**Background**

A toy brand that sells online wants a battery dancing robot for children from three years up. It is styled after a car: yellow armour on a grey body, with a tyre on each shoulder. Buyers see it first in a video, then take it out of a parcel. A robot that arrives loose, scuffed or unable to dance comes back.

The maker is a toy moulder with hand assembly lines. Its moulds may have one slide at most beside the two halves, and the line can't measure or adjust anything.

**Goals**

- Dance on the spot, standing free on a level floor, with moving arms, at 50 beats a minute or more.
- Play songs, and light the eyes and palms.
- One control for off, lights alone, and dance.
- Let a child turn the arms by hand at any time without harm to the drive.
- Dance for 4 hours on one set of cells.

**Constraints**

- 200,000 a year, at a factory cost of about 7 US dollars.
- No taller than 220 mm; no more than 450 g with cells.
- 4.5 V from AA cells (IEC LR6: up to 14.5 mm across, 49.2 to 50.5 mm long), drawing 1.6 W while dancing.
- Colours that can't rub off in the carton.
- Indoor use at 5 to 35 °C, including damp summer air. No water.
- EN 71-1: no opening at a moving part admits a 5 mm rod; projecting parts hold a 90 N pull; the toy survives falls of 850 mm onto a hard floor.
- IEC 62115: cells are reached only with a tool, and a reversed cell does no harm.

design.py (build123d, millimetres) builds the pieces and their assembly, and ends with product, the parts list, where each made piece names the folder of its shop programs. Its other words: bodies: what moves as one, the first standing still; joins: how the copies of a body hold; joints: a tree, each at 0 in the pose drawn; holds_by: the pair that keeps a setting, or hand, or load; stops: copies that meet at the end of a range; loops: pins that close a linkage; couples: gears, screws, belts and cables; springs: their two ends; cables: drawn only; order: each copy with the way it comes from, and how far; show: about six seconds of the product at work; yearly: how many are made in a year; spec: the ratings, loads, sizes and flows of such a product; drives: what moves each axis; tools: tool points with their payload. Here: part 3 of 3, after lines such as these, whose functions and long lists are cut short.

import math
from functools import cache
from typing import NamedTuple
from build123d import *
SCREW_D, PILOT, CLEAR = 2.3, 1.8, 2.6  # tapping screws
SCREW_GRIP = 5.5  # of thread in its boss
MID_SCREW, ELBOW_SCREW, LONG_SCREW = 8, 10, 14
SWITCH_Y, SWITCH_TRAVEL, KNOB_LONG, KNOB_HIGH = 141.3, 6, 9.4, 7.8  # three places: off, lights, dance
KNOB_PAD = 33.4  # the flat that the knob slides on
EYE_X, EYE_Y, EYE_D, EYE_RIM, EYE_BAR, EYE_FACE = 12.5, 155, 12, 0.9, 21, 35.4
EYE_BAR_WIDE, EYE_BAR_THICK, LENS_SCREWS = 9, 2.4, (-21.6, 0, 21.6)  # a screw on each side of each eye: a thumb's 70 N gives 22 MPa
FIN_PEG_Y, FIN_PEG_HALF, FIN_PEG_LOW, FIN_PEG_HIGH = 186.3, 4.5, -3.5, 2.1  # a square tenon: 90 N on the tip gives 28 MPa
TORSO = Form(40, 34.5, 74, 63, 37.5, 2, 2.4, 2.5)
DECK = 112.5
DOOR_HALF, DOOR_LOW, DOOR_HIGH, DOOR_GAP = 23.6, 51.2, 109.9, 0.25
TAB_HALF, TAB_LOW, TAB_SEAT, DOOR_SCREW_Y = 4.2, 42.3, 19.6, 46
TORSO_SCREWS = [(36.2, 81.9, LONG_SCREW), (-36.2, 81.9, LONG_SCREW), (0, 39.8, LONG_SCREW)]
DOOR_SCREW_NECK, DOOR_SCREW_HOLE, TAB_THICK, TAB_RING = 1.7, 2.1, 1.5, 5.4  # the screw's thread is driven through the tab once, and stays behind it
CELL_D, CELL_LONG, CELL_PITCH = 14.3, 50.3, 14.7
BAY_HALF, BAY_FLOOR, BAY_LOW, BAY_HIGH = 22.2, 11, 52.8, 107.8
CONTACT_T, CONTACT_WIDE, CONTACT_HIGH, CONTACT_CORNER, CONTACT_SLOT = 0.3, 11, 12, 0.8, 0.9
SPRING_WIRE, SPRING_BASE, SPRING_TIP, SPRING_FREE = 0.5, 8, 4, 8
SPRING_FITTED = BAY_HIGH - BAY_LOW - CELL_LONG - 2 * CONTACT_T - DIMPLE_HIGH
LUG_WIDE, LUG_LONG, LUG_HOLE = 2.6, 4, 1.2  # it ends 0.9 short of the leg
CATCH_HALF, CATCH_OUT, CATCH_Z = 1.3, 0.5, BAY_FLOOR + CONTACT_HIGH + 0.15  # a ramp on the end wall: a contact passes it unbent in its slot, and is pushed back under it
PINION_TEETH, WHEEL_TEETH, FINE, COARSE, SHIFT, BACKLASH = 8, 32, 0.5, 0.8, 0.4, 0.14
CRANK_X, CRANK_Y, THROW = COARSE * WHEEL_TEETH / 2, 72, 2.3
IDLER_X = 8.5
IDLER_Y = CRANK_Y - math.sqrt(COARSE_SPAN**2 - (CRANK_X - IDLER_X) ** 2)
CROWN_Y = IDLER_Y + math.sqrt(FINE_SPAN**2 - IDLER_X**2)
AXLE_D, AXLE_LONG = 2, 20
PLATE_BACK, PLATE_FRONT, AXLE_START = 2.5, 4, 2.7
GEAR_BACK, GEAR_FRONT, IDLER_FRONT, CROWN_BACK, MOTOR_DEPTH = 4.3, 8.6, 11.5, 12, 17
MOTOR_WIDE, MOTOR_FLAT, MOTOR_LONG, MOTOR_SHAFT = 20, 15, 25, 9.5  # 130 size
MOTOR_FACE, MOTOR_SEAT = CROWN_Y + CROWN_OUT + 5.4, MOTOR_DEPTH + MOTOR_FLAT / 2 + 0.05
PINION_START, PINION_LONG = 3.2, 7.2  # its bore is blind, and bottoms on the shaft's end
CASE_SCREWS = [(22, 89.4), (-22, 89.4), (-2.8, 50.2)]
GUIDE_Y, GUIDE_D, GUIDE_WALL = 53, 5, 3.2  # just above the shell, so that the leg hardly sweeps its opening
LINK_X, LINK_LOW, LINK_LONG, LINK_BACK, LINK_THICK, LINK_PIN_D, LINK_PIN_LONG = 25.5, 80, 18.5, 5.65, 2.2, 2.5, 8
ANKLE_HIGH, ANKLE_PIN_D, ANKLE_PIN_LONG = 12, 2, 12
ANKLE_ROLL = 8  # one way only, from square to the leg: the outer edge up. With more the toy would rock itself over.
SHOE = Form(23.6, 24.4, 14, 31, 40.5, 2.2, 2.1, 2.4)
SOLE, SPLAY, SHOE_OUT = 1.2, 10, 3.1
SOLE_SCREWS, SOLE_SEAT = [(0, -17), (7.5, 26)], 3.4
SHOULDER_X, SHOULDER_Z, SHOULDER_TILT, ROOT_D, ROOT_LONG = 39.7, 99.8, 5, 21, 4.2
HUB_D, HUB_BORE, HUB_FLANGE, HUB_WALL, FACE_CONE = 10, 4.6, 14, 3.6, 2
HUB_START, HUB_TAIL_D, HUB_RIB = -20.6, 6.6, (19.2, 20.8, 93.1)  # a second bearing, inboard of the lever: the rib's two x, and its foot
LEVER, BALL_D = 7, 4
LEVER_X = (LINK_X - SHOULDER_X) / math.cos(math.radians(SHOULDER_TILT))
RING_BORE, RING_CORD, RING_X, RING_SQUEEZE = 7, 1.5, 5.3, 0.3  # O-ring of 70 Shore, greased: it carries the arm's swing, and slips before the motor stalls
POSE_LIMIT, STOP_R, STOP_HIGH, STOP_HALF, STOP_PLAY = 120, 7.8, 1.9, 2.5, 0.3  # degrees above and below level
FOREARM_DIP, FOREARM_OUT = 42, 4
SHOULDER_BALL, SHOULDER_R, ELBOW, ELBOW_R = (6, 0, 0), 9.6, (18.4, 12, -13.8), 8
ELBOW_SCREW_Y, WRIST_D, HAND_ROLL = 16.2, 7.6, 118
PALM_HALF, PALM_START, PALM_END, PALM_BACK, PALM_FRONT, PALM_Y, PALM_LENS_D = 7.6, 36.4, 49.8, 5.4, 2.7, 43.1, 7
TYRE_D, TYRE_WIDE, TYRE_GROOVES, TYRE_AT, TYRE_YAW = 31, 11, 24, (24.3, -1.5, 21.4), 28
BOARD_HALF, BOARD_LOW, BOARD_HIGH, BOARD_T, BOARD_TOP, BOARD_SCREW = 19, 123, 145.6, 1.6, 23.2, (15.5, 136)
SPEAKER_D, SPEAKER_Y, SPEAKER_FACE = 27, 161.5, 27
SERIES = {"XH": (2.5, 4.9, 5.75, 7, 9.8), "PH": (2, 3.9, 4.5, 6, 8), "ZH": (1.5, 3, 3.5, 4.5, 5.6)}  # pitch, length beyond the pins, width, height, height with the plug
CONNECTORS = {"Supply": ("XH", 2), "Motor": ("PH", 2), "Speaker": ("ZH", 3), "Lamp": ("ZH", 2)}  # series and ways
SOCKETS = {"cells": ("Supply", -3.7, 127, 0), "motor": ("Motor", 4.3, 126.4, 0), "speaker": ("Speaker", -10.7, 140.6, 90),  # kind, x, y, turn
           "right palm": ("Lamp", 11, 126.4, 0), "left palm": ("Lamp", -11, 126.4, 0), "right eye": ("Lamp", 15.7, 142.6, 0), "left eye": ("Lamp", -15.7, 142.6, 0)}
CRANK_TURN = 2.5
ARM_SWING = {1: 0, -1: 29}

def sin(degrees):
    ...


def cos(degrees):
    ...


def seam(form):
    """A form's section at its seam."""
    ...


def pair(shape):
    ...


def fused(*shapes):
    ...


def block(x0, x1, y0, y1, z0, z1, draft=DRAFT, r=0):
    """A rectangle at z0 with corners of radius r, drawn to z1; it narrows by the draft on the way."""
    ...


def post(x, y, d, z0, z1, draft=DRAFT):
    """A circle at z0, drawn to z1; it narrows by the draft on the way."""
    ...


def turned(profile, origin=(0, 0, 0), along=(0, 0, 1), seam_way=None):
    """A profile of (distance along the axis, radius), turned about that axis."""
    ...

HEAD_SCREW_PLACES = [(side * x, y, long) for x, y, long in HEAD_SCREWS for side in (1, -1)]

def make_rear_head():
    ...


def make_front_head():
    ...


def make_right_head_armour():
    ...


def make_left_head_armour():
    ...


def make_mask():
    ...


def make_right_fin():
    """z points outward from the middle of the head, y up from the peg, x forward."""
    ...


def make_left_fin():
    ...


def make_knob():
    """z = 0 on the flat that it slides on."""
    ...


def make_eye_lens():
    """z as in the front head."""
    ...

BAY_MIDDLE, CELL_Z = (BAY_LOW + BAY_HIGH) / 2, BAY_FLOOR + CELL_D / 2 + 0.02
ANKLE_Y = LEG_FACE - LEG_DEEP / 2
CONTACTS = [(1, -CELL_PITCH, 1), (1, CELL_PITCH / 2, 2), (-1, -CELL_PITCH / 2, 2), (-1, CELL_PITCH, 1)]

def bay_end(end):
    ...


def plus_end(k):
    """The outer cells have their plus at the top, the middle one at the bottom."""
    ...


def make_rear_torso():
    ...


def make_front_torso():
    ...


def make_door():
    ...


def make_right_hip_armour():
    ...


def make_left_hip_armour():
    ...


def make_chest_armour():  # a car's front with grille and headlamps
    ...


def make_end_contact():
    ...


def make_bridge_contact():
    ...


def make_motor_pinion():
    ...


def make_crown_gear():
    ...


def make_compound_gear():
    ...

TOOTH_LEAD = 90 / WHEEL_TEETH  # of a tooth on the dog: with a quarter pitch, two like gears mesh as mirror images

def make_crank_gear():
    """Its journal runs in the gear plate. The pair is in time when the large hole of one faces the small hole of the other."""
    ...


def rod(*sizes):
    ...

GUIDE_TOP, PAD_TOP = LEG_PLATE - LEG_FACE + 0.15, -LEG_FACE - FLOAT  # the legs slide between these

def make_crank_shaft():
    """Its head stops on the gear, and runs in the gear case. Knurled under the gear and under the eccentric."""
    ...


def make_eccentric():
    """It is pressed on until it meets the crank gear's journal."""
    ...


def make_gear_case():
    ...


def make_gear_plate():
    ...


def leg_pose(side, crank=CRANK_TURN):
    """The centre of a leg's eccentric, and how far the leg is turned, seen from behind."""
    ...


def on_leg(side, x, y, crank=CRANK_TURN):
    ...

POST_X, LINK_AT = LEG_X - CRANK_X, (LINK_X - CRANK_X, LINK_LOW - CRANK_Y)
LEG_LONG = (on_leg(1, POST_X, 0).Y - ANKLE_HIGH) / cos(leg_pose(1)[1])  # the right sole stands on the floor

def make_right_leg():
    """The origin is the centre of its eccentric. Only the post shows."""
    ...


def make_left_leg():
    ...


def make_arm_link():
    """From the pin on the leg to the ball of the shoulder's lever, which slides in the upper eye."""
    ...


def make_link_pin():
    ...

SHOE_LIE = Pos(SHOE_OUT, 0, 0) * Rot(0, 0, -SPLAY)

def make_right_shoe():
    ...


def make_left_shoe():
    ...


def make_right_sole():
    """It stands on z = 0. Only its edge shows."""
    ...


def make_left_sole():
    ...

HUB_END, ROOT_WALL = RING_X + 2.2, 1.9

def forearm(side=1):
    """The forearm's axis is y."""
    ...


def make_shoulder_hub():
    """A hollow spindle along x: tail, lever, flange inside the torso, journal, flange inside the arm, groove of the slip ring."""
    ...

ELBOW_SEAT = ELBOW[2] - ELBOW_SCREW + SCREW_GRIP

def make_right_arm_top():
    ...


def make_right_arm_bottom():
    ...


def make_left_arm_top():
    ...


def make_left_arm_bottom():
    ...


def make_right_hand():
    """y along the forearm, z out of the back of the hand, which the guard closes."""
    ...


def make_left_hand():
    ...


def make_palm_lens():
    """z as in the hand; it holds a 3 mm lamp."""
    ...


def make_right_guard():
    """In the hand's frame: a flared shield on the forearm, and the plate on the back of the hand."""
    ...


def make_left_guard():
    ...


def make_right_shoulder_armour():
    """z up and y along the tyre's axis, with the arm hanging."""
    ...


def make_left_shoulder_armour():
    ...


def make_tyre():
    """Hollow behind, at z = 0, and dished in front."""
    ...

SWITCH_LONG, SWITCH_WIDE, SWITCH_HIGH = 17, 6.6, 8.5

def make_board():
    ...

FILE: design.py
# ======== Bought parts


def pan_screw(d, long, head_d, head_high, point, flange=0):
    """Cross-recessed; the head bears on z = 0."""
    tip = [(-long, 0), (-long, 0.25), (-long + point, d / 2)] if point > 1 else [(-long, 0), (-long, d / 2 - point), (-long + point, d / 2)]
    rim = [(0, flange / 2), (0.6, flange / 2), (0.6, head_d / 2)] if flange else [(0, head_d / 2)]
    with BuildPart() as screw:
        add(turned(tip + [(0, d / 2)] + rim + [(head_high * 0.58, head_d / 2), (head_high * 0.85, head_d * 0.43), (head_high, head_d * 0.32), (head_high, 0)]))
        with BuildSketch(Plane.XY.offset(head_high)):
            Rectangle(2.4, 0.5)
            Rectangle(0.5, 2.4)
        extrude(amount=-1, mode=Mode.SUBTRACT)
    return screw.part


def tapping_screw(long, flange=0):
    return pan_screw(SCREW_D, long, 4.4, 1.9, 1.84, flange)


def door_screw():
    """Captive: only its end is threaded."""
    with BuildPart() as screw:
        add(pan_screw(2.5, 6, 5, 2.1, 0.3))
        add(turned([(0, DOOR_SCREW_NECK / 2), (0, 2), (-3, 2), (-3, DOOR_SCREW_NECK / 2)]), mode=Mode.SUBTRACT)
    return screw.part


def cell_spring():
    """The cone that its coils lie on, at the fitted length."""
    base, tip = SPRING_BASE / 2, SPRING_TIP / 2
    return turned([(0, base - SPRING_WIRE), (0, base), (SPRING_WIRE, base), (SPRING_FITTED, tip), (SPRING_FITTED, tip - SPRING_WIRE), (SPRING_WIRE, base - SPRING_WIRE)])


def connector_sizes(kind):
    series, ways = CONNECTORS[kind]
    pitch, beyond, wide, high, mated = SERIES[series]
    return pitch * (ways - 1) + beyond, wide, high, mated


def plug(kind, tight=0.02):
    """z = 0 on the board. The rib on its side lets it in one way only."""
    long, wide, _, mated = connector_sizes(kind)
    x, y = (long + tight) / 2 - 0.6, (wide + tight) / 2 - 0.6
    return fused(block(-x, x, -y, y, 1.2, mated, 0), block(-0.5, 0.5, 0, wide / 2, 2, mated, 0))


def socket(kind):
    long, wide, high, _ = connector_sizes(kind)
    return block(-long / 2, long / 2, -wide / 2, wide / 2, 0, high, 0) - plug(kind, tight=0)


def door_nut():
    with BuildPart() as nut:
        with BuildSketch():
            RegularPolygon(2.5, 6, major_radius=False)
            Circle(1.25, mode=Mode.SUBTRACT)
        extrude(amount=2)
    return nut.part


def cell():
    r = CELL_D / 2
    return turned([(0, 0), (0, r - 0.4), (0.5, r), (48.6, r), (49.1, r - 0.4), (49.1, 2.55), (CELL_LONG, 2.55), (CELL_LONG, 0)])


def lamp():
    with BuildPart() as led:
        add(turned([(0, 0), (0, 1.9), (1, 1.9), (1, 1.5), (3.66, 1.5), (3.66, 0)]))
        add(Solid.make_sphere(1.5, Plane((0, 0, 3.66)), 0, 90))
        add(pair(block(1, 1.5, -0.25, 0.25, 0, -4, 0)))
    return led.part


def motor_can():
    with BuildPart() as can:
        add(post(0, 0, MOTOR_WIDE, 0, -MOTOR_LONG, 0))
        add(block(-11, 11, -MOTOR_FLAT / 2, MOTOR_FLAT / 2, 0, -MOTOR_LONG, 0), mode=Mode.INTERSECT)
        add([post(0, 0, 6, 0, 1.6, 0), post(0, 0, 10, -MOTOR_LONG, -MOTOR_LONG - 2, 0)])
        add(pair(block(3, 3.3, -1, 1, -MOTOR_LONG - 2, -MOTOR_LONG - 4, 0)))  # solder tags
        add(post(0, 0, 2.06, 1.6, -MOTOR_LONG - 1, 0), mode=Mode.SUBTRACT)
        add(post(0, 0, 12.6, -3, -18, 0), mode=Mode.SUBTRACT)
    return can.part


def motor_rotor():
    return fused(rod(2, -MOTOR_LONG - 0.9, MOTOR_SHAFT, 0.2), post(0, 0, 12, -3.1, -17.9, 0))


def switch_body():
    with BuildPart() as body:
        add(block(-SWITCH_LONG / 2, SWITCH_LONG / 2, -SWITCH_WIDE / 2, SWITCH_WIDE / 2, 0, SWITCH_HIGH, 0))
        add(block(-1.5 - SWITCH_TRAVEL / 2, 1.5 + SWITCH_TRAVEL / 2, -1.55, 1.55, SWITCH_HIGH, SWITCH_HIGH - 1, 0), mode=Mode.SUBTRACT)
        add(block(-4 - SWITCH_TRAVEL / 2, 4 + SWITCH_TRAVEL / 2, -2.55, 2.55, SWITCH_HIGH - 0.6, SWITCH_HIGH - 4.1, 0), mode=Mode.SUBTRACT)
    return body.part


def switch_slider():
    return fused(block(-4, 4, -2.5, 2.5, SWITCH_HIGH - 0.65, SWITCH_HIGH - 4.05, 0), block(-1.5, 1.5, -1.5, 1.5, SWITCH_HIGH - 1, SWITCH_HIGH + 4, 0))


def speaker():
    r = SPEAKER_D / 2
    with BuildPart() as unit:
        add(turned([(-5.5, 0), (-5.5, 6), (-3.4, 6), (-3.4, r - 3), (-2, r), (0, r), (0, r - 1.2), (-1.5, 4), (-0.8, 0)]))
        add(pair(block(1, 3.5, -9.6, -7.2, -3.4, -3.9, 0)))  # solder pads
    return unit.part


# ======== Places

BACK = Location(Plane.XZ)  # pieces whose z points to the rear
FRONT = Rot(0, 0, 180) * BACK
FLIP = Rot(180, 0, 0)


def world(place, *point):
    return (place * Pos(*point)).position


def toward(place, *way):
    return world(place, *way) - place.position


def leg_place(side):
    centre, swing = leg_pose(side)
    return BACK * Pos(centre) * Rot(0, 0, swing)


def ankle(side):
    return world(leg_place(side), side * POST_X, -LEG_LONG, -ANKLE_Y)


def solve(error, low, high):
    """The value between low and high at which error passes through zero."""
    for _ in range(40):
        middle = (low + high) / 2
        low, high = (middle, high) if (error(middle) > 0) == (error(low) > 0) else (low, middle)
    return middle


def shoe_roll(side):
    return 0 if side > 0 else -leg_pose(side)[1]


def sole_place(side):
    return Pos(ankle(side)) * Rot(0, shoe_roll(side), 0) * Pos(0, 0, -ANKLE_HIGH)


def shoulder(side):
    return Pos(side * SHOULDER_X, 0, SHOULDER_Z) * Rot(0, -side * SHOULDER_TILT, 0)


def lever_ball(side, turn):
    return world(shoulder(side) * Rot(turn, 0, 0), side * LEVER_X, -LEVER, 0)


def link_foot(side):
    return world(leg_place(side), side * LINK_AT[0], LINK_AT[1], LINK_BACK)


@cache
def hub_turn(side):
    foot = link_foot(side)
    return solve(lambda turn: math.hypot((gap := lever_ball(side, turn) - foot).X, gap.Z) - LINK_LONG, -40, 40)


def link_place(side):
    way = lever_ball(side, hub_turn(side)) - link_foot(side)
    return Pos(link_foot(side)) * BACK * Rot(0, 0, -math.degrees(math.atan2(way.X, way.Z)))


def hub_place(side):
    return shoulder(side) * Rot(hub_turn(side), 0, 0) * Rot(0, 90 - 90 * side, 0)


def hanging(side):
    return shoulder(side) * Rot(ARM_SWING[side], 0, 0)


def arm_place(side):
    return hanging(side) * Rot(-FOREARM_DIP, 0, 0)


def hand_place(side):
    return arm_place(side) * forearm(side) * Rot(0, side * HAND_ROLL, 0)


def tyre_place(side):
    return hanging(side) * Pos(side * TYRE_AT[0], *TYRE_AT[1:]) * Rot(0, 0, -side * TYRE_YAW) * Rot(-90, 0, 0)


def fin_place(side):
    return Pos(0, 0, FIN_PEG_Y) * Location(Plane((0, 0, 0), x_dir=(0, side, 0), z_dir=(side, 0, 0)))


def meshed(turn, centre, count, other, other_count):
    """The turn of a gear at other that meshes with one at centre."""
    line = math.degrees(math.atan2(other[1] - centre[1], other[0] - centre[0]))
    return line + 180 + 180 / other_count - (turn - line) * count / other_count


CROWN_AT, IDLER_AT, CRANK_AT = (0, CROWN_Y), (IDLER_X, IDLER_Y), {1: (CRANK_X, CRANK_Y), -1: (-CRANK_X, CRANK_Y)}
IDLER_TURN = meshed(CRANK_TURN + TOOTH_LEAD, CRANK_AT[1], WHEEL_TEETH, IDLER_AT, PINION_TEETH)
CROWN_TURN = meshed(IDLER_TURN, IDLER_AT, WHEEL_TEETH, CROWN_AT, PINION_TEETH)
PINION_TURN = (180 + (CROWN_TURN - 90) * WHEEL_TEETH) / PINION_TEETH
MOTOR = Pos(0, MOTOR_DEPTH, MOTOR_FACE) * FLIP
BOARD = BACK * Pos(0, 0, BOARD_TOP - BOARD_T)
SWITCH = BACK * Pos(0, SWITCH_Y, BOARD_TOP)
SPEAKER = BACK * Pos(0, SPEAKER_Y, SPEAKER_FACE)
SIDES, CELLS = (1, -1), (-1, 0, 1)  # right, left; and from left to right
LAMPS = [use for use, (kind, *_) in SOCKETS.items() if kind == "Lamp"]


def contact_place(end, x):
    return Location(Plane((x, -BAY_FLOOR - 0.02, bay_end(end)), x_dir=(end, 0, 0), z_dir=(0, 0, -end)))


def crank_place(side):
    return BACK * Pos(CRANK_AT[side]) * Rot(0, 0, side * CRANK_TURN)


def spring_place(k):
    end = -plus_end(k)
    return Pos(k * CELL_PITCH, -CELL_Z, bay_end(end) - end * CONTACT_T) * Rot(90 + 90 * end, 0, 0)


def cell_place(k):
    return spring_place(k) * Pos(0, 0, SPRING_FITTED)


def socket_place(use):
    _, x, y, turn = SOCKETS[use]
    return BOARD * Pos(x, y, 0) * Rot(0, 0, turn) * FLIP


def eye_lamp_place(side):
    return FRONT * Pos(-side * EYE_X, EYE_Y, EYE_FACE - 6.8)


def palm_lamp_place(side):
    return hand_place(side) * Pos(0, PALM_Y, 1) * FLIP


if __name__ == "__main__":
    screw = {long: tapping_screw(long) for long in (MID_SCREW, ELBOW_SCREW, LONG_SCREW)}
    guide_screw, led, aa, spring = tapping_screw(5, flange=7.4), lamp(), cell(), cell_spring()
    sockets, plugs = ({kind: half(kind) for kind in CONNECTORS} for half in (socket, plug))
    crank_gear, crank_shaft, eccentric, axle, ankle_pin = make_crank_gear(), make_crank_shaft(), make_eccentric(), rod(AXLE_D, 0, AXLE_LONG, 0.2), rod(ANKLE_PIN_D, 0, ANKLE_PIN_LONG, 0.2)
    link, link_pin, hub, tyre, palm_lens = make_arm_link(), make_link_pin(), make_shoulder_hub(), make_tyre(), make_palm_lens()
    slip_ring = Solid.make_torus((RING_BORE + RING_CORD) / 2, RING_CORD / 2)
    contacts = {1: make_end_contact(), 2: make_bridge_contact()}
    assembly = Compound(children=[
        BACK * make_rear_torso(),  # Rear torso-1
        FRONT * make_front_torso(),  # Front torso-1
        BACK * make_door(),  # Battery door-1
        BACK * make_right_hip_armour(),  # Right hip armour-1
        BACK * make_left_hip_armour(),  # Left hip armour-1
        FRONT * make_chest_armour(),  # Chest armour-1
        *[BACK * Pos(x, y, long - SCREW_GRIP) * screw[long] for x, y, long in TORSO_SCREWS],  # Torso screw
        BACK * Pos(0, DOOR_SCREW_Y, TAB_SEAT + TAB_THICK) * door_screw(),  # Door screw-1
        BACK * Pos(0, DOOR_SCREW_Y, TAB_SEAT - 3.7) * door_nut(),  # Door nut-1
        *[contact_place(end, x) * contacts[1] for end, x, cells in CONTACTS if cells == 1],  # End contact
        *[contact_place(end, x) * contacts[2] for end, x, cells in CONTACTS if cells == 2],  # Bridge contact
        *[spring_place(k) * spring for k in CELLS],  # Cell spring
        *[cell_place(k) * aa for k in CELLS],  # Cell
        BACK * make_rear_head(),  # Rear head-1
        FRONT * make_front_head(),  # Front head-1
        FRONT * make_mask(),  # Mask-1
        BACK * make_right_head_armour(),  # Right head armour-1
        BACK * make_left_head_armour(),  # Left head armour-1
        fin_place(1) * make_right_fin(),  # Right fin-1
        fin_place(-1) * make_left_fin(),  # Left fin-1
        *[BACK * Pos(x, y, long - SCREW_GRIP) * screw[long] for x, y, long in HEAD_SCREW_PLACES if long == MID_SCREW],  # Crown screw
        *[BACK * Pos(x, y, long - SCREW_GRIP) * screw[long] for x, y, long in HEAD_SCREW_PLACES if long == LONG_SCREW],  # Jaw screw
        FRONT * Pos(0, EYE_Y, 0) * make_eye_lens(),  # Eye lens-1
        *[FRONT * Pos(x, EYE_Y, EYE_BAR) * FLIP * screw[MID_SCREW] for x in LENS_SCREWS],  # Lens screw
        *[eye_lamp_place(side) * led for side in SIDES],  # Eye lamp
        BOARD * make_board(),  # Board-1
        *[BOARD * Pos(side * BOARD_SCREW[0], BOARD_SCREW[1], 0) * FLIP * screw[MID_SCREW] for side in SIDES],  # Board screw
        socket_place("cells") * sockets["Supply"],  # Supply socket-1
        socket_place("cells") * plugs["Supply"],  # Supply plug-1
        socket_place("motor") * sockets["Motor"],  # Motor socket-1
        socket_place("motor") * plugs["Motor"],  # Motor plug-1
        socket_place("speaker") * sockets["Speaker"],  # Speaker socket-1
        socket_place("speaker") * plugs["Speaker"],  # Speaker plug-1
        *[socket_place(use) * sockets["Lamp"] for use in LAMPS],  # Lamp socket
        *[socket_place(use) * plugs["Lamp"] for use in LAMPS],  # Lamp plug
        SWITCH * switch_body(),  # Switch-1
        SWITCH * Pos(-SWITCH_TRAVEL / 2, 0, 0) * switch_slider(),  # Switch slider-1
        BACK * Pos(-SWITCH_TRAVEL / 2, SWITCH_Y, KNOB_PAD) * make_knob(),  # Switch knob-1
        SPEAKER * speaker(),  # Speaker-1
        BACK * make_gear_plate(),  # Gear plate-1
        FRONT * make_gear_case(),  # Gear case-1
        *[BACK * Pos(x, y, -PLATE_BACK) * screw[MID_SCREW] for x, y in CASE_SCREWS],  # Case screw
        MOTOR * motor_can(),  # Motor-1
        MOTOR * motor_rotor(),  # Motor rotor-1
        MOTOR * Pos(0, 0, PINION_START) * Rot(0, 0, PINION_TURN) * make_motor_pinion(),  # Motor pinion-1
        BACK * Pos(CROWN_AT) * Rot(0, 0, CROWN_TURN) * make_crown_gear(),  # Crown gear-1
        BACK * Pos(IDLER_AT) * Rot(0, 0, IDLER_TURN) * make_compound_gear(),  # Compound gear-1
        *[BACK * Pos(*at, -AXLE_START - AXLE_LONG) * axle for at in (CROWN_AT, IDLER_AT)],  # Axle
        *[crank_place(side) * crank_gear for side in SIDES],  # Crank gear
        *[crank_place(side) * crank_shaft for side in SIDES],  # Crank shaft
        *[crank_place(side) * eccentric for side in SIDES],  # Eccentric
        *[BACK * Pos(side * CRANK_X, GUIDE_Y, GUIDE_TOP) * guide_screw for side in SIDES],  # Guide screw
        leg_place(1) * make_right_leg(),  # Right leg-1
        leg_place(-1) * make_left_leg(),  # Left leg-1
        *[Pos(ankle(side)) * BACK * Pos(0, 0, -ANKLE_PIN_LONG / 2) * ankle_pin for side in SIDES],  # Ankle pin
        sole_place(1) * Pos(0, 0, SOLE) * make_right_shoe(),  # Right shoe-1
        sole_place(-1) * Pos(0, 0, SOLE) * make_left_shoe(),  # Left shoe-1
        sole_place(1) * make_right_sole(),  # Right sole-1
        sole_place(-1) * make_left_sole(),  # Left sole-1
        *[sole_place(side) * Pos(side * x, y, SOLE_SEAT) * FLIP * screw[MID_SCREW] for side in SIDES for x, y in SOLE_SCREWS],  # Sole screw
        *[link_place(side) * link for side in SIDES],  # Arm link
        *[link_place(side) * Pos(0, 0, LINK_THICK + 0.15) * link_pin for side in SIDES],  # Link pin
        *[hub_place(side) * hub for side in SIDES],  # Shoulder hub
        *[hub_place(side) * Pos(RING_X, 0, 0) * Rot(0, 90, 0) * slip_ring for side in SIDES],  # Slip ring
        arm_place(1) * make_right_arm_top(),  # Right arm top-1
        arm_place(1) * make_right_arm_bottom(),  # Right arm bottom-1
        arm_place(-1) * make_left_arm_top(),  # Left arm top-1
        arm_place(-1) * make_left_arm_bottom(),  # Left arm bottom-1
        *[arm_place(side) * Pos(side * ELBOW[0], ELBOW_SCREW_Y, ELBOW_SEAT) * FLIP * screw[ELBOW_SCREW] for side in SIDES],  # Elbow screw
        hand_place(1) * make_right_hand(),  # Right hand-1
        hand_place(-1) * make_left_hand(),  # Left hand-1
        *[hand_place(side) * Pos(0, PALM_Y, 0) * palm_lens for side in SIDES],  # Palm lens
        *[palm_lamp_place(side) * led for side in SIDES],  # Palm lamp
        hand_place(1) * make_right_guard(),  # Right guard-1
        hand_place(-1) * make_left_guard(),  # Left guard-1
        hanging(1) * Rot(0, 0, -TYRE_YAW) * make_right_shoulder_armour(),  # Right shoulder armour-1
        hanging(-1) * Rot(0, 0, TYRE_YAW) * make_left_shoulder_armour(),  # Left shoulder armour-1
        *[tyre_place(side) * tyre for side in SIDES],  # Tyre
    ])


# ======== Product

GREY, YELLOW, BLACK, NATURAL = "#55524f plastic", "#f29a0e plastic", "#141414 plastic", "white plastic"
REAR, FORE, UP, DOWN = [0, -1, 0], [0, 1, 0], [0, 0, 1], [0, 0, -1]
NAME, COPY = {1: "right", -1: "left"}, {1: 1, -1: 2}
RATIO = WHEEL_TEETH / PINION_TEETH
SOCKET_COPY = {use: f"{kind} socket-{LAMPS.index(use) + 1 if use in LAMPS else 1}" for use, (kind, *_) in SOCKETS.items()}
PLUG_COPY = {use: copy.replace("socket", "plug") for use, copy in SOCKET_COPY.items()}
SPRUNG = {"Cell spring-1": "Bridge contact-2", "Cell spring-2": "Bridge contact-1", "Cell spring-3": "End contact-2"}  # each spring's contact


def made(material, finish, *names, **more):
    return {name: {"folder": name.lower().replace(" ", "_"), "material": material, "finish": finish, **more} for name in names}


def handed(*names):
    return [f"{NAME[side].title()} {name}" for name in names for side in SIDES]


def own(side, name):
    return f"{NAME[side].title()} {name}-1"


def nth(side, name):
    return f"{name}-{COPY[side]}"


def ankle_range(side):
    rolled = shoe_roll(side) + leg_pose(side)[1]
    return sorted([-rolled, -side * ANKLE_ROLL - rolled])


def pose_range(side):
    raised = ARM_SWING[side] - FOREARM_DIP
    return [-POSE_LIMIT - raised, POSE_LIMIT - raised]


def side_bodies(side):
    name, k = NAME[side], COPY[side]
    return {f"{name} shoe": [own(side, "shoe"), own(side, "sole"), f"Sole screw-{2 * k - 1}", f"Sole screw-{2 * k}"],
            f"{name} leg": [own(side, "leg"), nth(side, "Link pin"), nth(side, "Ankle pin")],
            f"{name} crank": [nth(side, n) for n in ("Crank gear", "Crank shaft", "Eccentric")],
            f"{name} link": [nth(side, "Arm link")],
            f"{name} hub": [nth(side, "Shoulder hub"), nth(side, "Slip ring")],
            f"{name} arm": [own(side, n) for n in ("arm top", "arm bottom", "hand", "guard", "shoulder armour")] + [nth(side, n) for n in ("Elbow screw", "Palm lens", "Palm lamp", "Tyre")]}


def side_joins(side):
    return [[nth(side, "Crank gear"), nth(side, "Crank shaft"), "press"], [nth(side, "Eccentric"), nth(side, "Crank shaft"), "press"],
            [nth(side, "Link pin"), own(side, "leg"), "press"], [nth(side, "Ankle pin"), own(side, "leg"), "press"],
            [own(side, "head armour"), "Rear head-1", "glue"], [own(side, "hip armour"), "Rear torso-1", "glue"], [own(side, "fin"), own(side, "head armour"), "glue"], [own(side, "fin"), "Mask-1", "glue"],
            [nth(side, "Eye lamp"), "Eye lens-1", "glue"], [nth(side, "Palm lamp"), nth(side, "Palm lens"), "glue"], [nth(side, "Palm lens"), own(side, "hand"), "glue"],
            [own(side, "guard"), own(side, "arm bottom"), "glue"], [own(side, "guard"), own(side, "hand"), "glue"],
            # The shoulder armour ties the arm's halves round the slip ring: the root is clamped shut until its solvent cement has set.
            [own(side, "shoulder armour"), own(side, "arm top"), "glue"], [own(side, "shoulder armour"), own(side, "arm bottom"), "glue"],
            [nth(side, "Tyre"), own(side, "shoulder armour"), "glue"]]


def hinge(name, on, moves, at, axis, **more):
    return {"name": name, "type": "hinge", "on": on, "moves": moves, "at": at, "axis": axis, **more}


def side_joints(side):
    """The right leg's joints count from the floor up."""
    name, axis = NAME[side], toward(shoulder(side), 1, 0, 0)
    crank, leg, shoe = f"{name} crank", f"{name} leg", f"{name} shoe"
    # On the floor both ankles roll together under the body's weight, and one alone only in the air.
    free_ankle = {"range": ankle_range(side), "holds_by": "load", "lifted": True}
    hip = {"name": f"{name} hip", "type": "turn-slide", "at": world(BACK, side * CRANK_X, GUIDE_Y, 0), "about": REAR}  # the slot on its guide
    if side > 0:
        chain = [hinge("right ankle", shoe, leg, ankle(side), REAR, **free_ankle), {**hip, "on": leg, "moves": "torso", "axis": toward(leg_place(side), 0, 1, 0)}]
    else:
        # this slot too slides along its own leg, which swings 7 degrees to each side of the upright
        chain = [{**hip, "on": "torso", "moves": leg, "axis": UP}, hinge("left ankle", leg, shoe, ankle(side), FORE, **free_ankle)]
    return chain + [
        hinge(crank, "torso", crank, world(BACK, *CRANK_AT[side], -PLATE_BACK), FORE),
        hinge(f"{name} link", leg, f"{name} link", world(link_place(side), 0, 0, LINK_THICK / 2), REAR),
        hinge(f"{name} shoulder", "torso", f"{name} hub", world(shoulder(side), -side * HUB_WALL / 2, 0, 0), axis),
        hinge(f"{name} arm pose", f"{name} hub", f"{name} arm", world(shoulder(side), side * ROOT_WALL / 2, 0, 0), axis, range=pose_range(side), holds_by=[nth(side, "Slip ring"), own(side, "arm top")])]


def side_stops(side):
    return ([{"joint": f"{NAME[side]} ankle", "at": end, "between": [own(side, "shoe"), own(side, "leg")]} for end in ankle_range(side)]
            + [{"joint": f"{NAME[side]} arm pose", "at": end, "between": [own(side, half), "Front torso-1"]} for end, half in zip(pose_range(side), ("arm top", "arm bottom"))])


def side_loops(side):
    name = NAME[side]
    return [{"between": [f"{name} leg", f"{name} crank"], "at": leg_place(side).position, "axis": REAR},
            # the lever's ball slides and tilts in the link's eye
            {"between": [f"{name} link", f"{name} hub"], "type": "slot", "at": lever_ball(side, hub_turn(side)), "axis": toward(link_place(side), 1, 0, 0), "along": REAR}]


def put(copies, way=None, travel=40, **more):
    return {"put": [copies] if isinstance(copies, str) else copies, **({"from": way, "travel": travel} if way is not None else {}), **more}


def copies(name, count):
    return [f"{name}-{k + 1}" for k in range(count)]


def group(name, *steps):
    return {"group": name, "steps": list(steps)}


def into_slot(strip, end):
    """A contact comes down its slot clear of the catch, and its barbs bite."""
    return put(strip, path=[[0, 0, -end * (CATCH_OUT + 0.05)], Vector(REAR) * 35])


def leg_steps(side):
    """The shoe is pushed up the post, so that the ankle pin is pressed in below its rim, in the open."""
    under, up, k = toward(sole_place(side), 0, 0, -1), toward(leg_place(side), 0, 1, 0), COPY[side]
    return group(f"{NAME[side]} leg", put(own(side, "leg")), put(own(side, "shoe"), -up, 35), put(nth(side, "Ankle pin"), FORE, 14, aside={own(side, "shoe"): up * 14}),
                 put(own(side, "sole"), under, 16), put([f"Sole screw-{2 * k - 1}", f"Sole screw-{2 * k}"], under, 14))


def arm_steps(side):
    name, top, back = NAME[side], toward(arm_place(side), 0, 0, 1), toward(hand_place(side), 0, 0, 1)
    return [group(f"{name} hub", put(nth(side, "Shoulder hub")), put(nth(side, "Slip ring"), toward(shoulder(side), side, 0, 0), 6)),
            group(f"{name} hand", put(own(side, "hand")), put(nth(side, "Palm lens"), back, 16), put(nth(side, "Palm lamp"), back, 14)),
            group(f"{name} arm", put(own(side, "arm bottom")), put(f"@{name} hub", top, 25), put(f"@{name} hand", top, 30), put(own(side, "arm top"), top, 30),
                  put(nth(side, "Elbow screw"), -top, 16), put(own(side, "guard"), back, 25), put(own(side, "shoulder armour"), toward(hanging(side), 0, 0, 1), 35),
                  put(nth(side, "Tyre"), toward(tyre_place(side), 0, 0, 1), 40))]


def wire(colour, *points):
    """A 30 AWG lead through (body, point) pairs."""
    places = [Vector(point) for _, point in points]
    ways = [(places[min(k + 1, len(places) - 1)] - places[max(k - 1, 0)]).normalized() for k in range(len(places))]
    return {"d": 0.8, "finish": f"{colour} plastic", "through": [[body, place, way] for (body, _), place, way in zip(points, places, ways)]}


def fixed(*points):
    return [("torso", point) for point in points]


def from_plug(use, pole):
    series, ways = CONNECTORS[SOCKETS[use][0]]
    pitch, *_, top = SERIES[series]
    return [world(socket_place(use), pitch * (ways - 1) * (pole - 0.5), 0, top + out) for out in (0, 2)]


def down_neck(use, pole, y):
    start, out = from_plug(use, pole)
    return [start, out, (out.X, y - 1, out.Z - 3), (out.X, y, DECK + 4.5)]


def palm_wire(side, pole):
    name, off = NAME[side], 0.55 - 1.1 * pole
    arm = [(8.6, 0.8, off - 0.8), (11.6, 5.4, off - 5.6), (13.8, 11, off - 11), (13.9, ELBOW_SCREW_Y, off + ELBOW[2]), (17, 23, off + ELBOW[2]), (19.4, 28, off + ELBOW[2])]
    hand = [(off, 33, 0.6), (off, 38, 1.4), (2.3 * off, PALM_Y - 0.2, 3)]
    return wire(("blue", "white")[pole], *fixed(*down_neck(f"{name} palm", pole, off - 3), (side * 11, off - 2, DECK - 5), (side * 11.5, off - 1, 101), (side * 15, off, 97.8)),
                *[(f"{name} hub", world(shoulder(side), side * x, off, 0)) for x in (HUB_START, 0, HUB_END)],
                *[(f"{name} arm", world(arm_place(side), side * x, y, z)) for x, y, z in arm], *[(f"{name} arm", world(hand_place(side), *point)) for point in hand])


def eye_wire(side, pole):
    """Its slack lies in a loop: the front head can be held 70 mm off while the plug goes in."""
    x, off = side * EYE_X + 2.5 * pole - 1.25, 1.5 * pole - 0.75
    loop = [(side * out + off, y, z) for out, y, z in ((16, 0, 140), (16, 10, 146), (19, 9, 162), (17, 4, 177), (13, -9, 177), (11, -12, 163), (10, -3, 155))]
    return wire(("blue", "white")[pole], *fixed(*from_plug(f"{NAME[side]} eye", pole), *loop, (x, EYE_FACE - 18, EYE_Y), (x, EYE_FACE - 10.6, EYE_Y)))


def speaker_wire(pole):
    x, (start, out) = 4.5 * pole - 2.25, from_plug("speaker", pole)
    return wire("yellow", *fixed(start, out, (x - 5, -11, out.Z + 5), (x, -14, SPEAKER_Y - 9.5), (x, -19.6, SPEAKER_Y - 8.6), (x, 3.9 - SPEAKER_FACE, SPEAKER_Y - 8.4)))


def motor_wire(pole):
    x, tag = 6.3 * pole - 3.15, MOTOR_FACE + MOTOR_LONG + 3.4
    return wire(("red", "black")[pole], *fixed(*down_neck("motor", pole, 6.5), (x * 0.8 + 1, 8, DECK - 2.5), (x, 11.5, tag + 1), (x, MOTOR_DEPTH - 1, tag)))


LUG_Y = LUG_LONG - BAY_FLOOR - 1.3
SUPPLY_WIRES = [wire("red", *fixed(*down_neck("cells", 0, -6), (-5.5, -6.4, DECK - 2), (-9.5, LUG_Y, BAY_HIGH - 0.7), (-CELL_PITCH, LUG_Y, BAY_HIGH - 0.7))),
                wire("black", *fixed(*down_neck("cells", 1, -6), (1.5, -6.5, DECK - 5), (3, -7, 95), (3, -7, 62), (8, LUG_Y, BAY_LOW + 1.5), (CELL_PITCH, LUG_Y, BAY_LOW + 0.7)))]


SOLE_EDGE = (SHOE_LIE * seam(SHOE.grown(0.2))).bounding_box()


def footing(side, crank, lean):
    """With the body leaning so: the height of a shoe's lowest edge, and how far its leg is turned against it."""
    outward = side * (lean + leg_pose(side, crank)[1])
    roll = min(max(outward, 0), outward + ANKLE_ROLL)  # flat, unless a stop of the ankle tips it
    edge = SOLE_EDGE.min.X if roll > 0 else SOLE_EDGE.max.X
    return on_leg(side, POST_X, -LEG_LONG, crank).rotate(Axis.Z, lean).Y - ANKLE_HIGH * cos(roll) + edge * sin(roll), side * (outward - roll)


def dance(step):
    """A moment of the dance, so many twelfths of a turn of the crank on. The body leans until both shoes touch the floor."""
    crank = CRANK_TURN - 30 * step
    lean = solve(lambda lean: footing(1, crank, lean)[0] - footing(-1, crank, lean)[0], -20, 20)
    ankles = {f"{NAME[side]} ankle": footing(side, crank, lean)[1] - leg_pose(side)[1] - shoe_roll(side) for side in SIDES}
    return {"move": {"right crank": 30 * step, **ankles}, "seconds": 0.1, "steady": True}


TORSO_COPIES = {1: ["Rear torso", "Front torso", "Battery door", "Door screw", "Door nut", "Chest armour", "Rear head", "Front head", "Mask", "Eye lens", "Board", "Switch", "Speaker",
                    "Gear plate", "Gear case", "Motor", *handed("hip armour", "head armour", "fin")],
                2: ["End contact", "Bridge contact", "Crown screw", "Jaw screw", "Eye lamp", "Board screw", "Axle", "Guide screw"], 3: ["Torso screw", "Case screw", "Lens screw", "Cell", "Cell spring"]}

product = {
    "name": "Dancing toy robot",
    "yearly": 200000,
    "pieces": {
        **made("ABS", GREY, "Rear torso", "Front torso", "Battery door", "Rear head", "Front head", "Switch knob", *handed("fin", "shoe", "sole", "arm top", "arm bottom", "hand")),
        **made("ABS", YELLOW, "Chest armour", "Mask", *handed("hip armour", "head armour", "guard", "shoulder armour")),
        **made("ABS", BLACK, "Tyre"),
        **made("acetal (POM)", BLACK, *handed("leg")),
        **made("ABS", NATURAL, "Gear plate", "Gear case"),
        **made("acetal (POM)", NATURAL, "Motor pinion", "Crown gear", "Crank gear", "Arm link", "Shoulder hub"),
        **made("PA6", NATURAL, "Compound gear", "Eccentric"),
        **made("PS", "clear", "Eye lens", "Palm lens"),
        **made("cold-heading steel C10C", "nickel", "Crank shaft", "Link pin"),
        **made("steel DC01", "nickel", "End contact", "Bridge contact"),
        **made("FR4", "green", "Board"),

        **{name: {"bought": f"TAPPING {SCREW_D}x{long}", "finish": "blackened steel"} for name, long in (
            ("Torso screw", LONG_SCREW), ("Jaw screw", LONG_SCREW), ("Crown screw", MID_SCREW), ("Lens screw", MID_SCREW), ("Case screw", MID_SCREW), ("Sole screw", MID_SCREW), ("Board screw", MID_SCREW))},
        "Elbow screw": {"bought": f"TAPPING {SCREW_D}x{ELBOW_SCREW}"},
        "Guide screw": {"bought": "washer-head tapping screw 2.3 x 5", "material": "steel", "finish": "zinc steel", "grams": 0.45, "threads": [{"male": True, "d": SCREW_D, "pitch": -1, "from": [0, 0, 0], "to": [0, 0, -5]}]},
        "Door screw": {"bought": "captive pan head screw M2.5 x 6, thread 3 long", "material": "steel", "finish": "blackened steel", "grams": 0.4,
                       "threads": [{"male": True, "d": 2.5, "pitch": 0.45, "from": [0, 0, -3], "to": [0, 0, -6]}]},
        "Door nut": {"bought": "ISO4032 M2.5"},
        "Axle": {"bought": f"ISO2338 {AXLE_D}x{AXLE_LONG}"},
        "Ankle pin": {"bought": f"ISO2338 {ANKLE_PIN_D}x{ANKLE_PIN_LONG}"},
        "Slip ring": {"bought": f"ORING {RING_BORE}x{RING_CORD}", "material": "rubber NBR"},
        "Cell": {"bought": "CELL AA", "grams": 23},  # alkaline LR6
        "Cell spring": {"bought": f"conical battery spring AA, wire {SPRING_WIRE}, {SPRING_BASE} to {SPRING_TIP} across, free length {SPRING_FREE}", "material": "spring steel", "finish": "nickel", "grams": 0.13},
        **{f"{kind} {half}": {"bought": f"JST {series} {half}, {ways} ways, {SERIES[series][0]} mm pitch", "material": "PA6", "finish": NATURAL, "grams": 0.2}
           for kind, (series, ways) in CONNECTORS.items() for half in ("socket", "plug")},
        "Eye lamp": {"bought": "LED 3", "finish": "blue"},
        "Palm lamp": {"bought": "LED 3", "finish": "blue"},
        "Motor": {"bought": "brushed DC motor, size 130, 4.5 V 0.4 A, knurled shaft", "material": "steel", "finish": "zinc steel", "grams": 13},
        "Motor rotor": {"bought": "brushed DC motor, size 130, 4.5 V 0.4 A, knurled shaft", "material": "steel", "finish": "steel", "grams": 5},
        "Switch": {"bought": "slide switch DP3T 6 V 1 A, 3 + 3 mm travel, with detent", "material": "steel", "finish": "blackened steel", "grams": 1.6},
        "Switch slider": {"bought": "slide switch DP3T 6 V 1 A, 3 + 3 mm travel, with detent", "material": "PA6", "finish": "black plastic", "grams": 0.3},
        "Speaker": {"bought": "speaker 27 mm 8 ohm 0.5 W", "material": "steel", "finish": "black plastic", "grams": 6},
    },
    "bodies": {**side_bodies(1), **side_bodies(-1),
               "torso": [*(copy for count, names in TORSO_COPIES.items() for name in names for copy in copies(name, count)), *SOCKET_COPY.values(), *PLUG_COPY.values()],
               "rotor": ["Motor rotor-1", "Motor pinion-1"], "crown gear": ["Crown gear-1"], "compound gear": ["Compound gear-1"], "knob": ["Switch slider-1", "Switch knob-1"]},
    "joins": [["Motor pinion-1", "Motor rotor-1", "press"], ["Switch-1", "Board-1", "solder"], ["Speaker-1", "Rear head-1", "glue"],
              ["Mask-1", "Front head-1", "glue"], ["Chest armour-1", "Front torso-1", "glue"], ["Door nut-1", "Rear torso-1", "press"],
              *([spring, strip, "solder"] for spring, strip in SPRUNG.items()),
              *(join for use in SOCKETS for join in ([SOCKET_COPY[use], "Board-1", "solder"], [PLUG_COPY[use], SOCKET_COPY[use], "press"])),
              *([strip, "Rear torso-1", "press"] for strip in copies("End contact", 2) + copies("Bridge contact", 2)), *side_joins(1), *side_joins(-1)],
    "joints": [*side_joints(1), *side_joints(-1),
               hinge("compound gear", "torso", "compound gear", world(BACK, *IDLER_AT, -GEAR_FRONT), FORE),
               hinge("crown gear", "torso", "crown gear", world(BACK, *CROWN_AT, -CROWN_BACK), FORE),
               hinge("rotor", "torso", "rotor", MOTOR.position, DOWN),
               {"name": "switch", "type": "slide", "on": "torso", "moves": "knob", "at": world(SWITCH, 0, 0, SWITCH_HIGH), "axis": [1, 0, 0], "range": [0, SWITCH_TRAVEL], "holds_by": ["Switch slider-1", "Switch-1"]}],
    "stops": [*side_stops(1), *side_stops(-1), *({"joint": "switch", "at": end, "between": ["Switch slider-1", "Switch-1"]} for end in (0, SWITCH_TRAVEL))],
    "loops": [*side_loops(1), *side_loops(-1)],
    "couples": [{"follows": "left crank", "drive": "right crank", "ratio": -1, "between": ["Crank gear-2", "Crank gear-1"]},
                {"follows": "compound gear", "drive": "right crank", "ratio": -RATIO, "between": ["Compound gear-1", "Crank gear-1"]},
                {"follows": "crown gear", "drive": "compound gear", "ratio": -RATIO, "between": ["Crown gear-1", "Compound gear-1"]},
                {"follows": "rotor", "drive": "crown gear", "ratio": -RATIO, "between": ["Motor pinion-1", "Crown gear-1"]}],
    # Behind diode, fuse and transistor the motor has 4 V: 0.4 mN m at 4,200 rpm, 1.3 mN m stalled. Through 64:1 at 70% the cranks make 66 rpm.
    # The dance asks 12 mN m at most, to lift and rock the toy and swing its arms. The motor turns one way only, in which the shoes land softly.
    "drives": [{"joint": "right crank", "by": ["Motor-1", "Motor rotor-1"], "rated": 0.018, "peak": 0.058, "speed": 396, "brake": False}],
    "springs": [{"copy": spring, "from": ["torso", spring_place(k).position], "to": ["torso", cell_place(k).position]} for spring, k in zip(SPRUNG, CELLS)],
    "tools": [{"on": own(side, "hand"), "at": world(hand_place(side), 0, PALM_END, 0), "payload_kg": 0} for side in SIDES],  # the hands carry nothing
    # One rail: 4.5 V from three AA cells, 0.35 A dancing and 0.72 A at most, through a diode against reversed cells, a 0.75 A resettable fuse and the slide switch (the only stop).
    # The switch's second pole tells the sound chip U1 which to play: the lights alone, or song, lights and dance.
    # Motor: transistor Q1 with its diode, red and black pair through the neck. Speaker: across the two PWM outputs of U1, yellow pair.
    # Lamps: transistor Q2 and a resistor each, blue and white pairs; those of the palms pass through the hollow shoulder hubs.
    # Each pair is soldered to its part on the bench, and ends in a keyed plug.
    "cables": [*SUPPLY_WIRES, *(lead for pole in (0, 1) for lead in (motor_wire(pole), speaker_wire(pole), eye_wire(1, pole), eye_wire(-1, pole), palm_wire(1, pole), palm_wire(-1, pole)))],
    "order": [
        leg_steps(1), leg_steps(-1), *arm_steps(1), *arm_steps(-1),
        *(group(f"{NAME[side]} crank", put(nth(side, "Crank gear")), put(nth(side, "Crank shaft"), FORE, 16)) for side in SIDES),
        group("motor", put(["Motor-1", "Motor rotor-1"]), put("Motor pinion-1", DOWN, 10)),
        group("gearbox", put("Gear case-1"), put(copies("Axle", 2), REAR, 20), put("@motor", REAR, 25), put("Crown gear-1", REAR, 18), put("Compound gear-1", REAR, 15),
              put("@right crank", REAR, 20), put("@left crank", REAR, 20), put("Gear plate-1", REAR, 20), put(copies("Case screw", 3), REAR, 20),
              put("@right leg", REAR, 80), put("@left leg", REAR, 80), put(copies("Eccentric", 2), REAR, 15), put(copies("Guide screw", 2), REAR, 15)),  # teeth and bearings are greased; the timing holes and dogs set the eccentrics
        group("board", put("Board-1"), put(["Switch-1", "Switch slider-1"], REAR, 10), put(list(SOCKET_COPY.values()), FORE, 10)),
        group("rear head", put("Rear head-1"), put("Switch knob-1", FORE, 45), put("Speaker-1", FORE, 35), put("@board", FORE, 45), put(copies("Board screw", 2), FORE, 35), put(PLUG_COPY["speaker"], FORE, 30)),
        group("eyes", put("Eye lens-1"), put(copies("Eye lamp", 2), REAR, 12)),
        group("front head", put("Front head-1"), put("@eyes", REAR, 45), put(copies("Lens screw", 3), REAR, 40)),
        *(group(f"sprung {strip}", put(strip), put(spring, toward(spring_place(k), 0, 0, 1), 8)) for (spring, strip), k in zip(SPRUNG.items(), CELLS)),
        group("back", put("Rear torso-1"), put("Door nut-1", FORE, 25), into_slot("End contact-1", plus_end(-1)),
              *(into_slot(f"@sprung {strip}", -plus_end(k)) for strip, k in zip(SPRUNG.values(), CELLS))),
        # The front torso lies on its face, in a nest that also carries the arms. The links go on in full view, each over its ball and then under its pin.
        put("Front torso-1"), put("@gearbox", REAR, 80), put("@right arm", REAR, 70), put("@left arm", REAR, 70), put(copies("Arm link", 2), REAR, 15), put(copies("Link pin", 2), REAR, 15),
        put("@back", REAR, 60), put(copies("Torso screw", 3), REAR, 45),
        put([own(side, "hip armour") for side in SIDES], REAR, 45), put("Chest armour-1", FORE, 70),
        put("@rear head", REAR, 45), put([plug for use, plug in PLUG_COPY.items() if use != "speaker"], FORE, 40),
        put("@front head", FORE, 60), put(copies("Crown screw", 2) + copies("Jaw screw", 2), REAR, 50),
        put([own(side, "head armour") for side in SIDES], REAR, 45), put([own(side, "fin") for side in SIDES], FORE, 55), put("Mask-1", FORE, 60),
        put(copies("Cell", 3), REAR, 30),
        put("Battery door-1", REAR, 30, turn={"at": [0, -TORSO.height(0, DOOR_HIGH) - 1.5, DOOR_HIGH], "axis": [1, 0, 0], "angle": -12}), put("Door screw-1", REAR, 20)],
    "show": [{"move": {"switch": SWITCH_TRAVEL / 2}, "seconds": 0.2}, {"light": True, "seconds": 0.5}, {"move": {"switch": SWITCH_TRAVEL}, "seconds": 0.2}, *(dance(k) for k in range(1, 25)),
             {"move": {"left arm pose": 95, "right arm pose": 60}, "seconds": 1}, *(dance(k) for k in range(25, 49))],
    "spec": {"size": [None, None, 200], "grams": 370, "volts": 4.5, "watts": 1.6, "run_hours": 4},
}
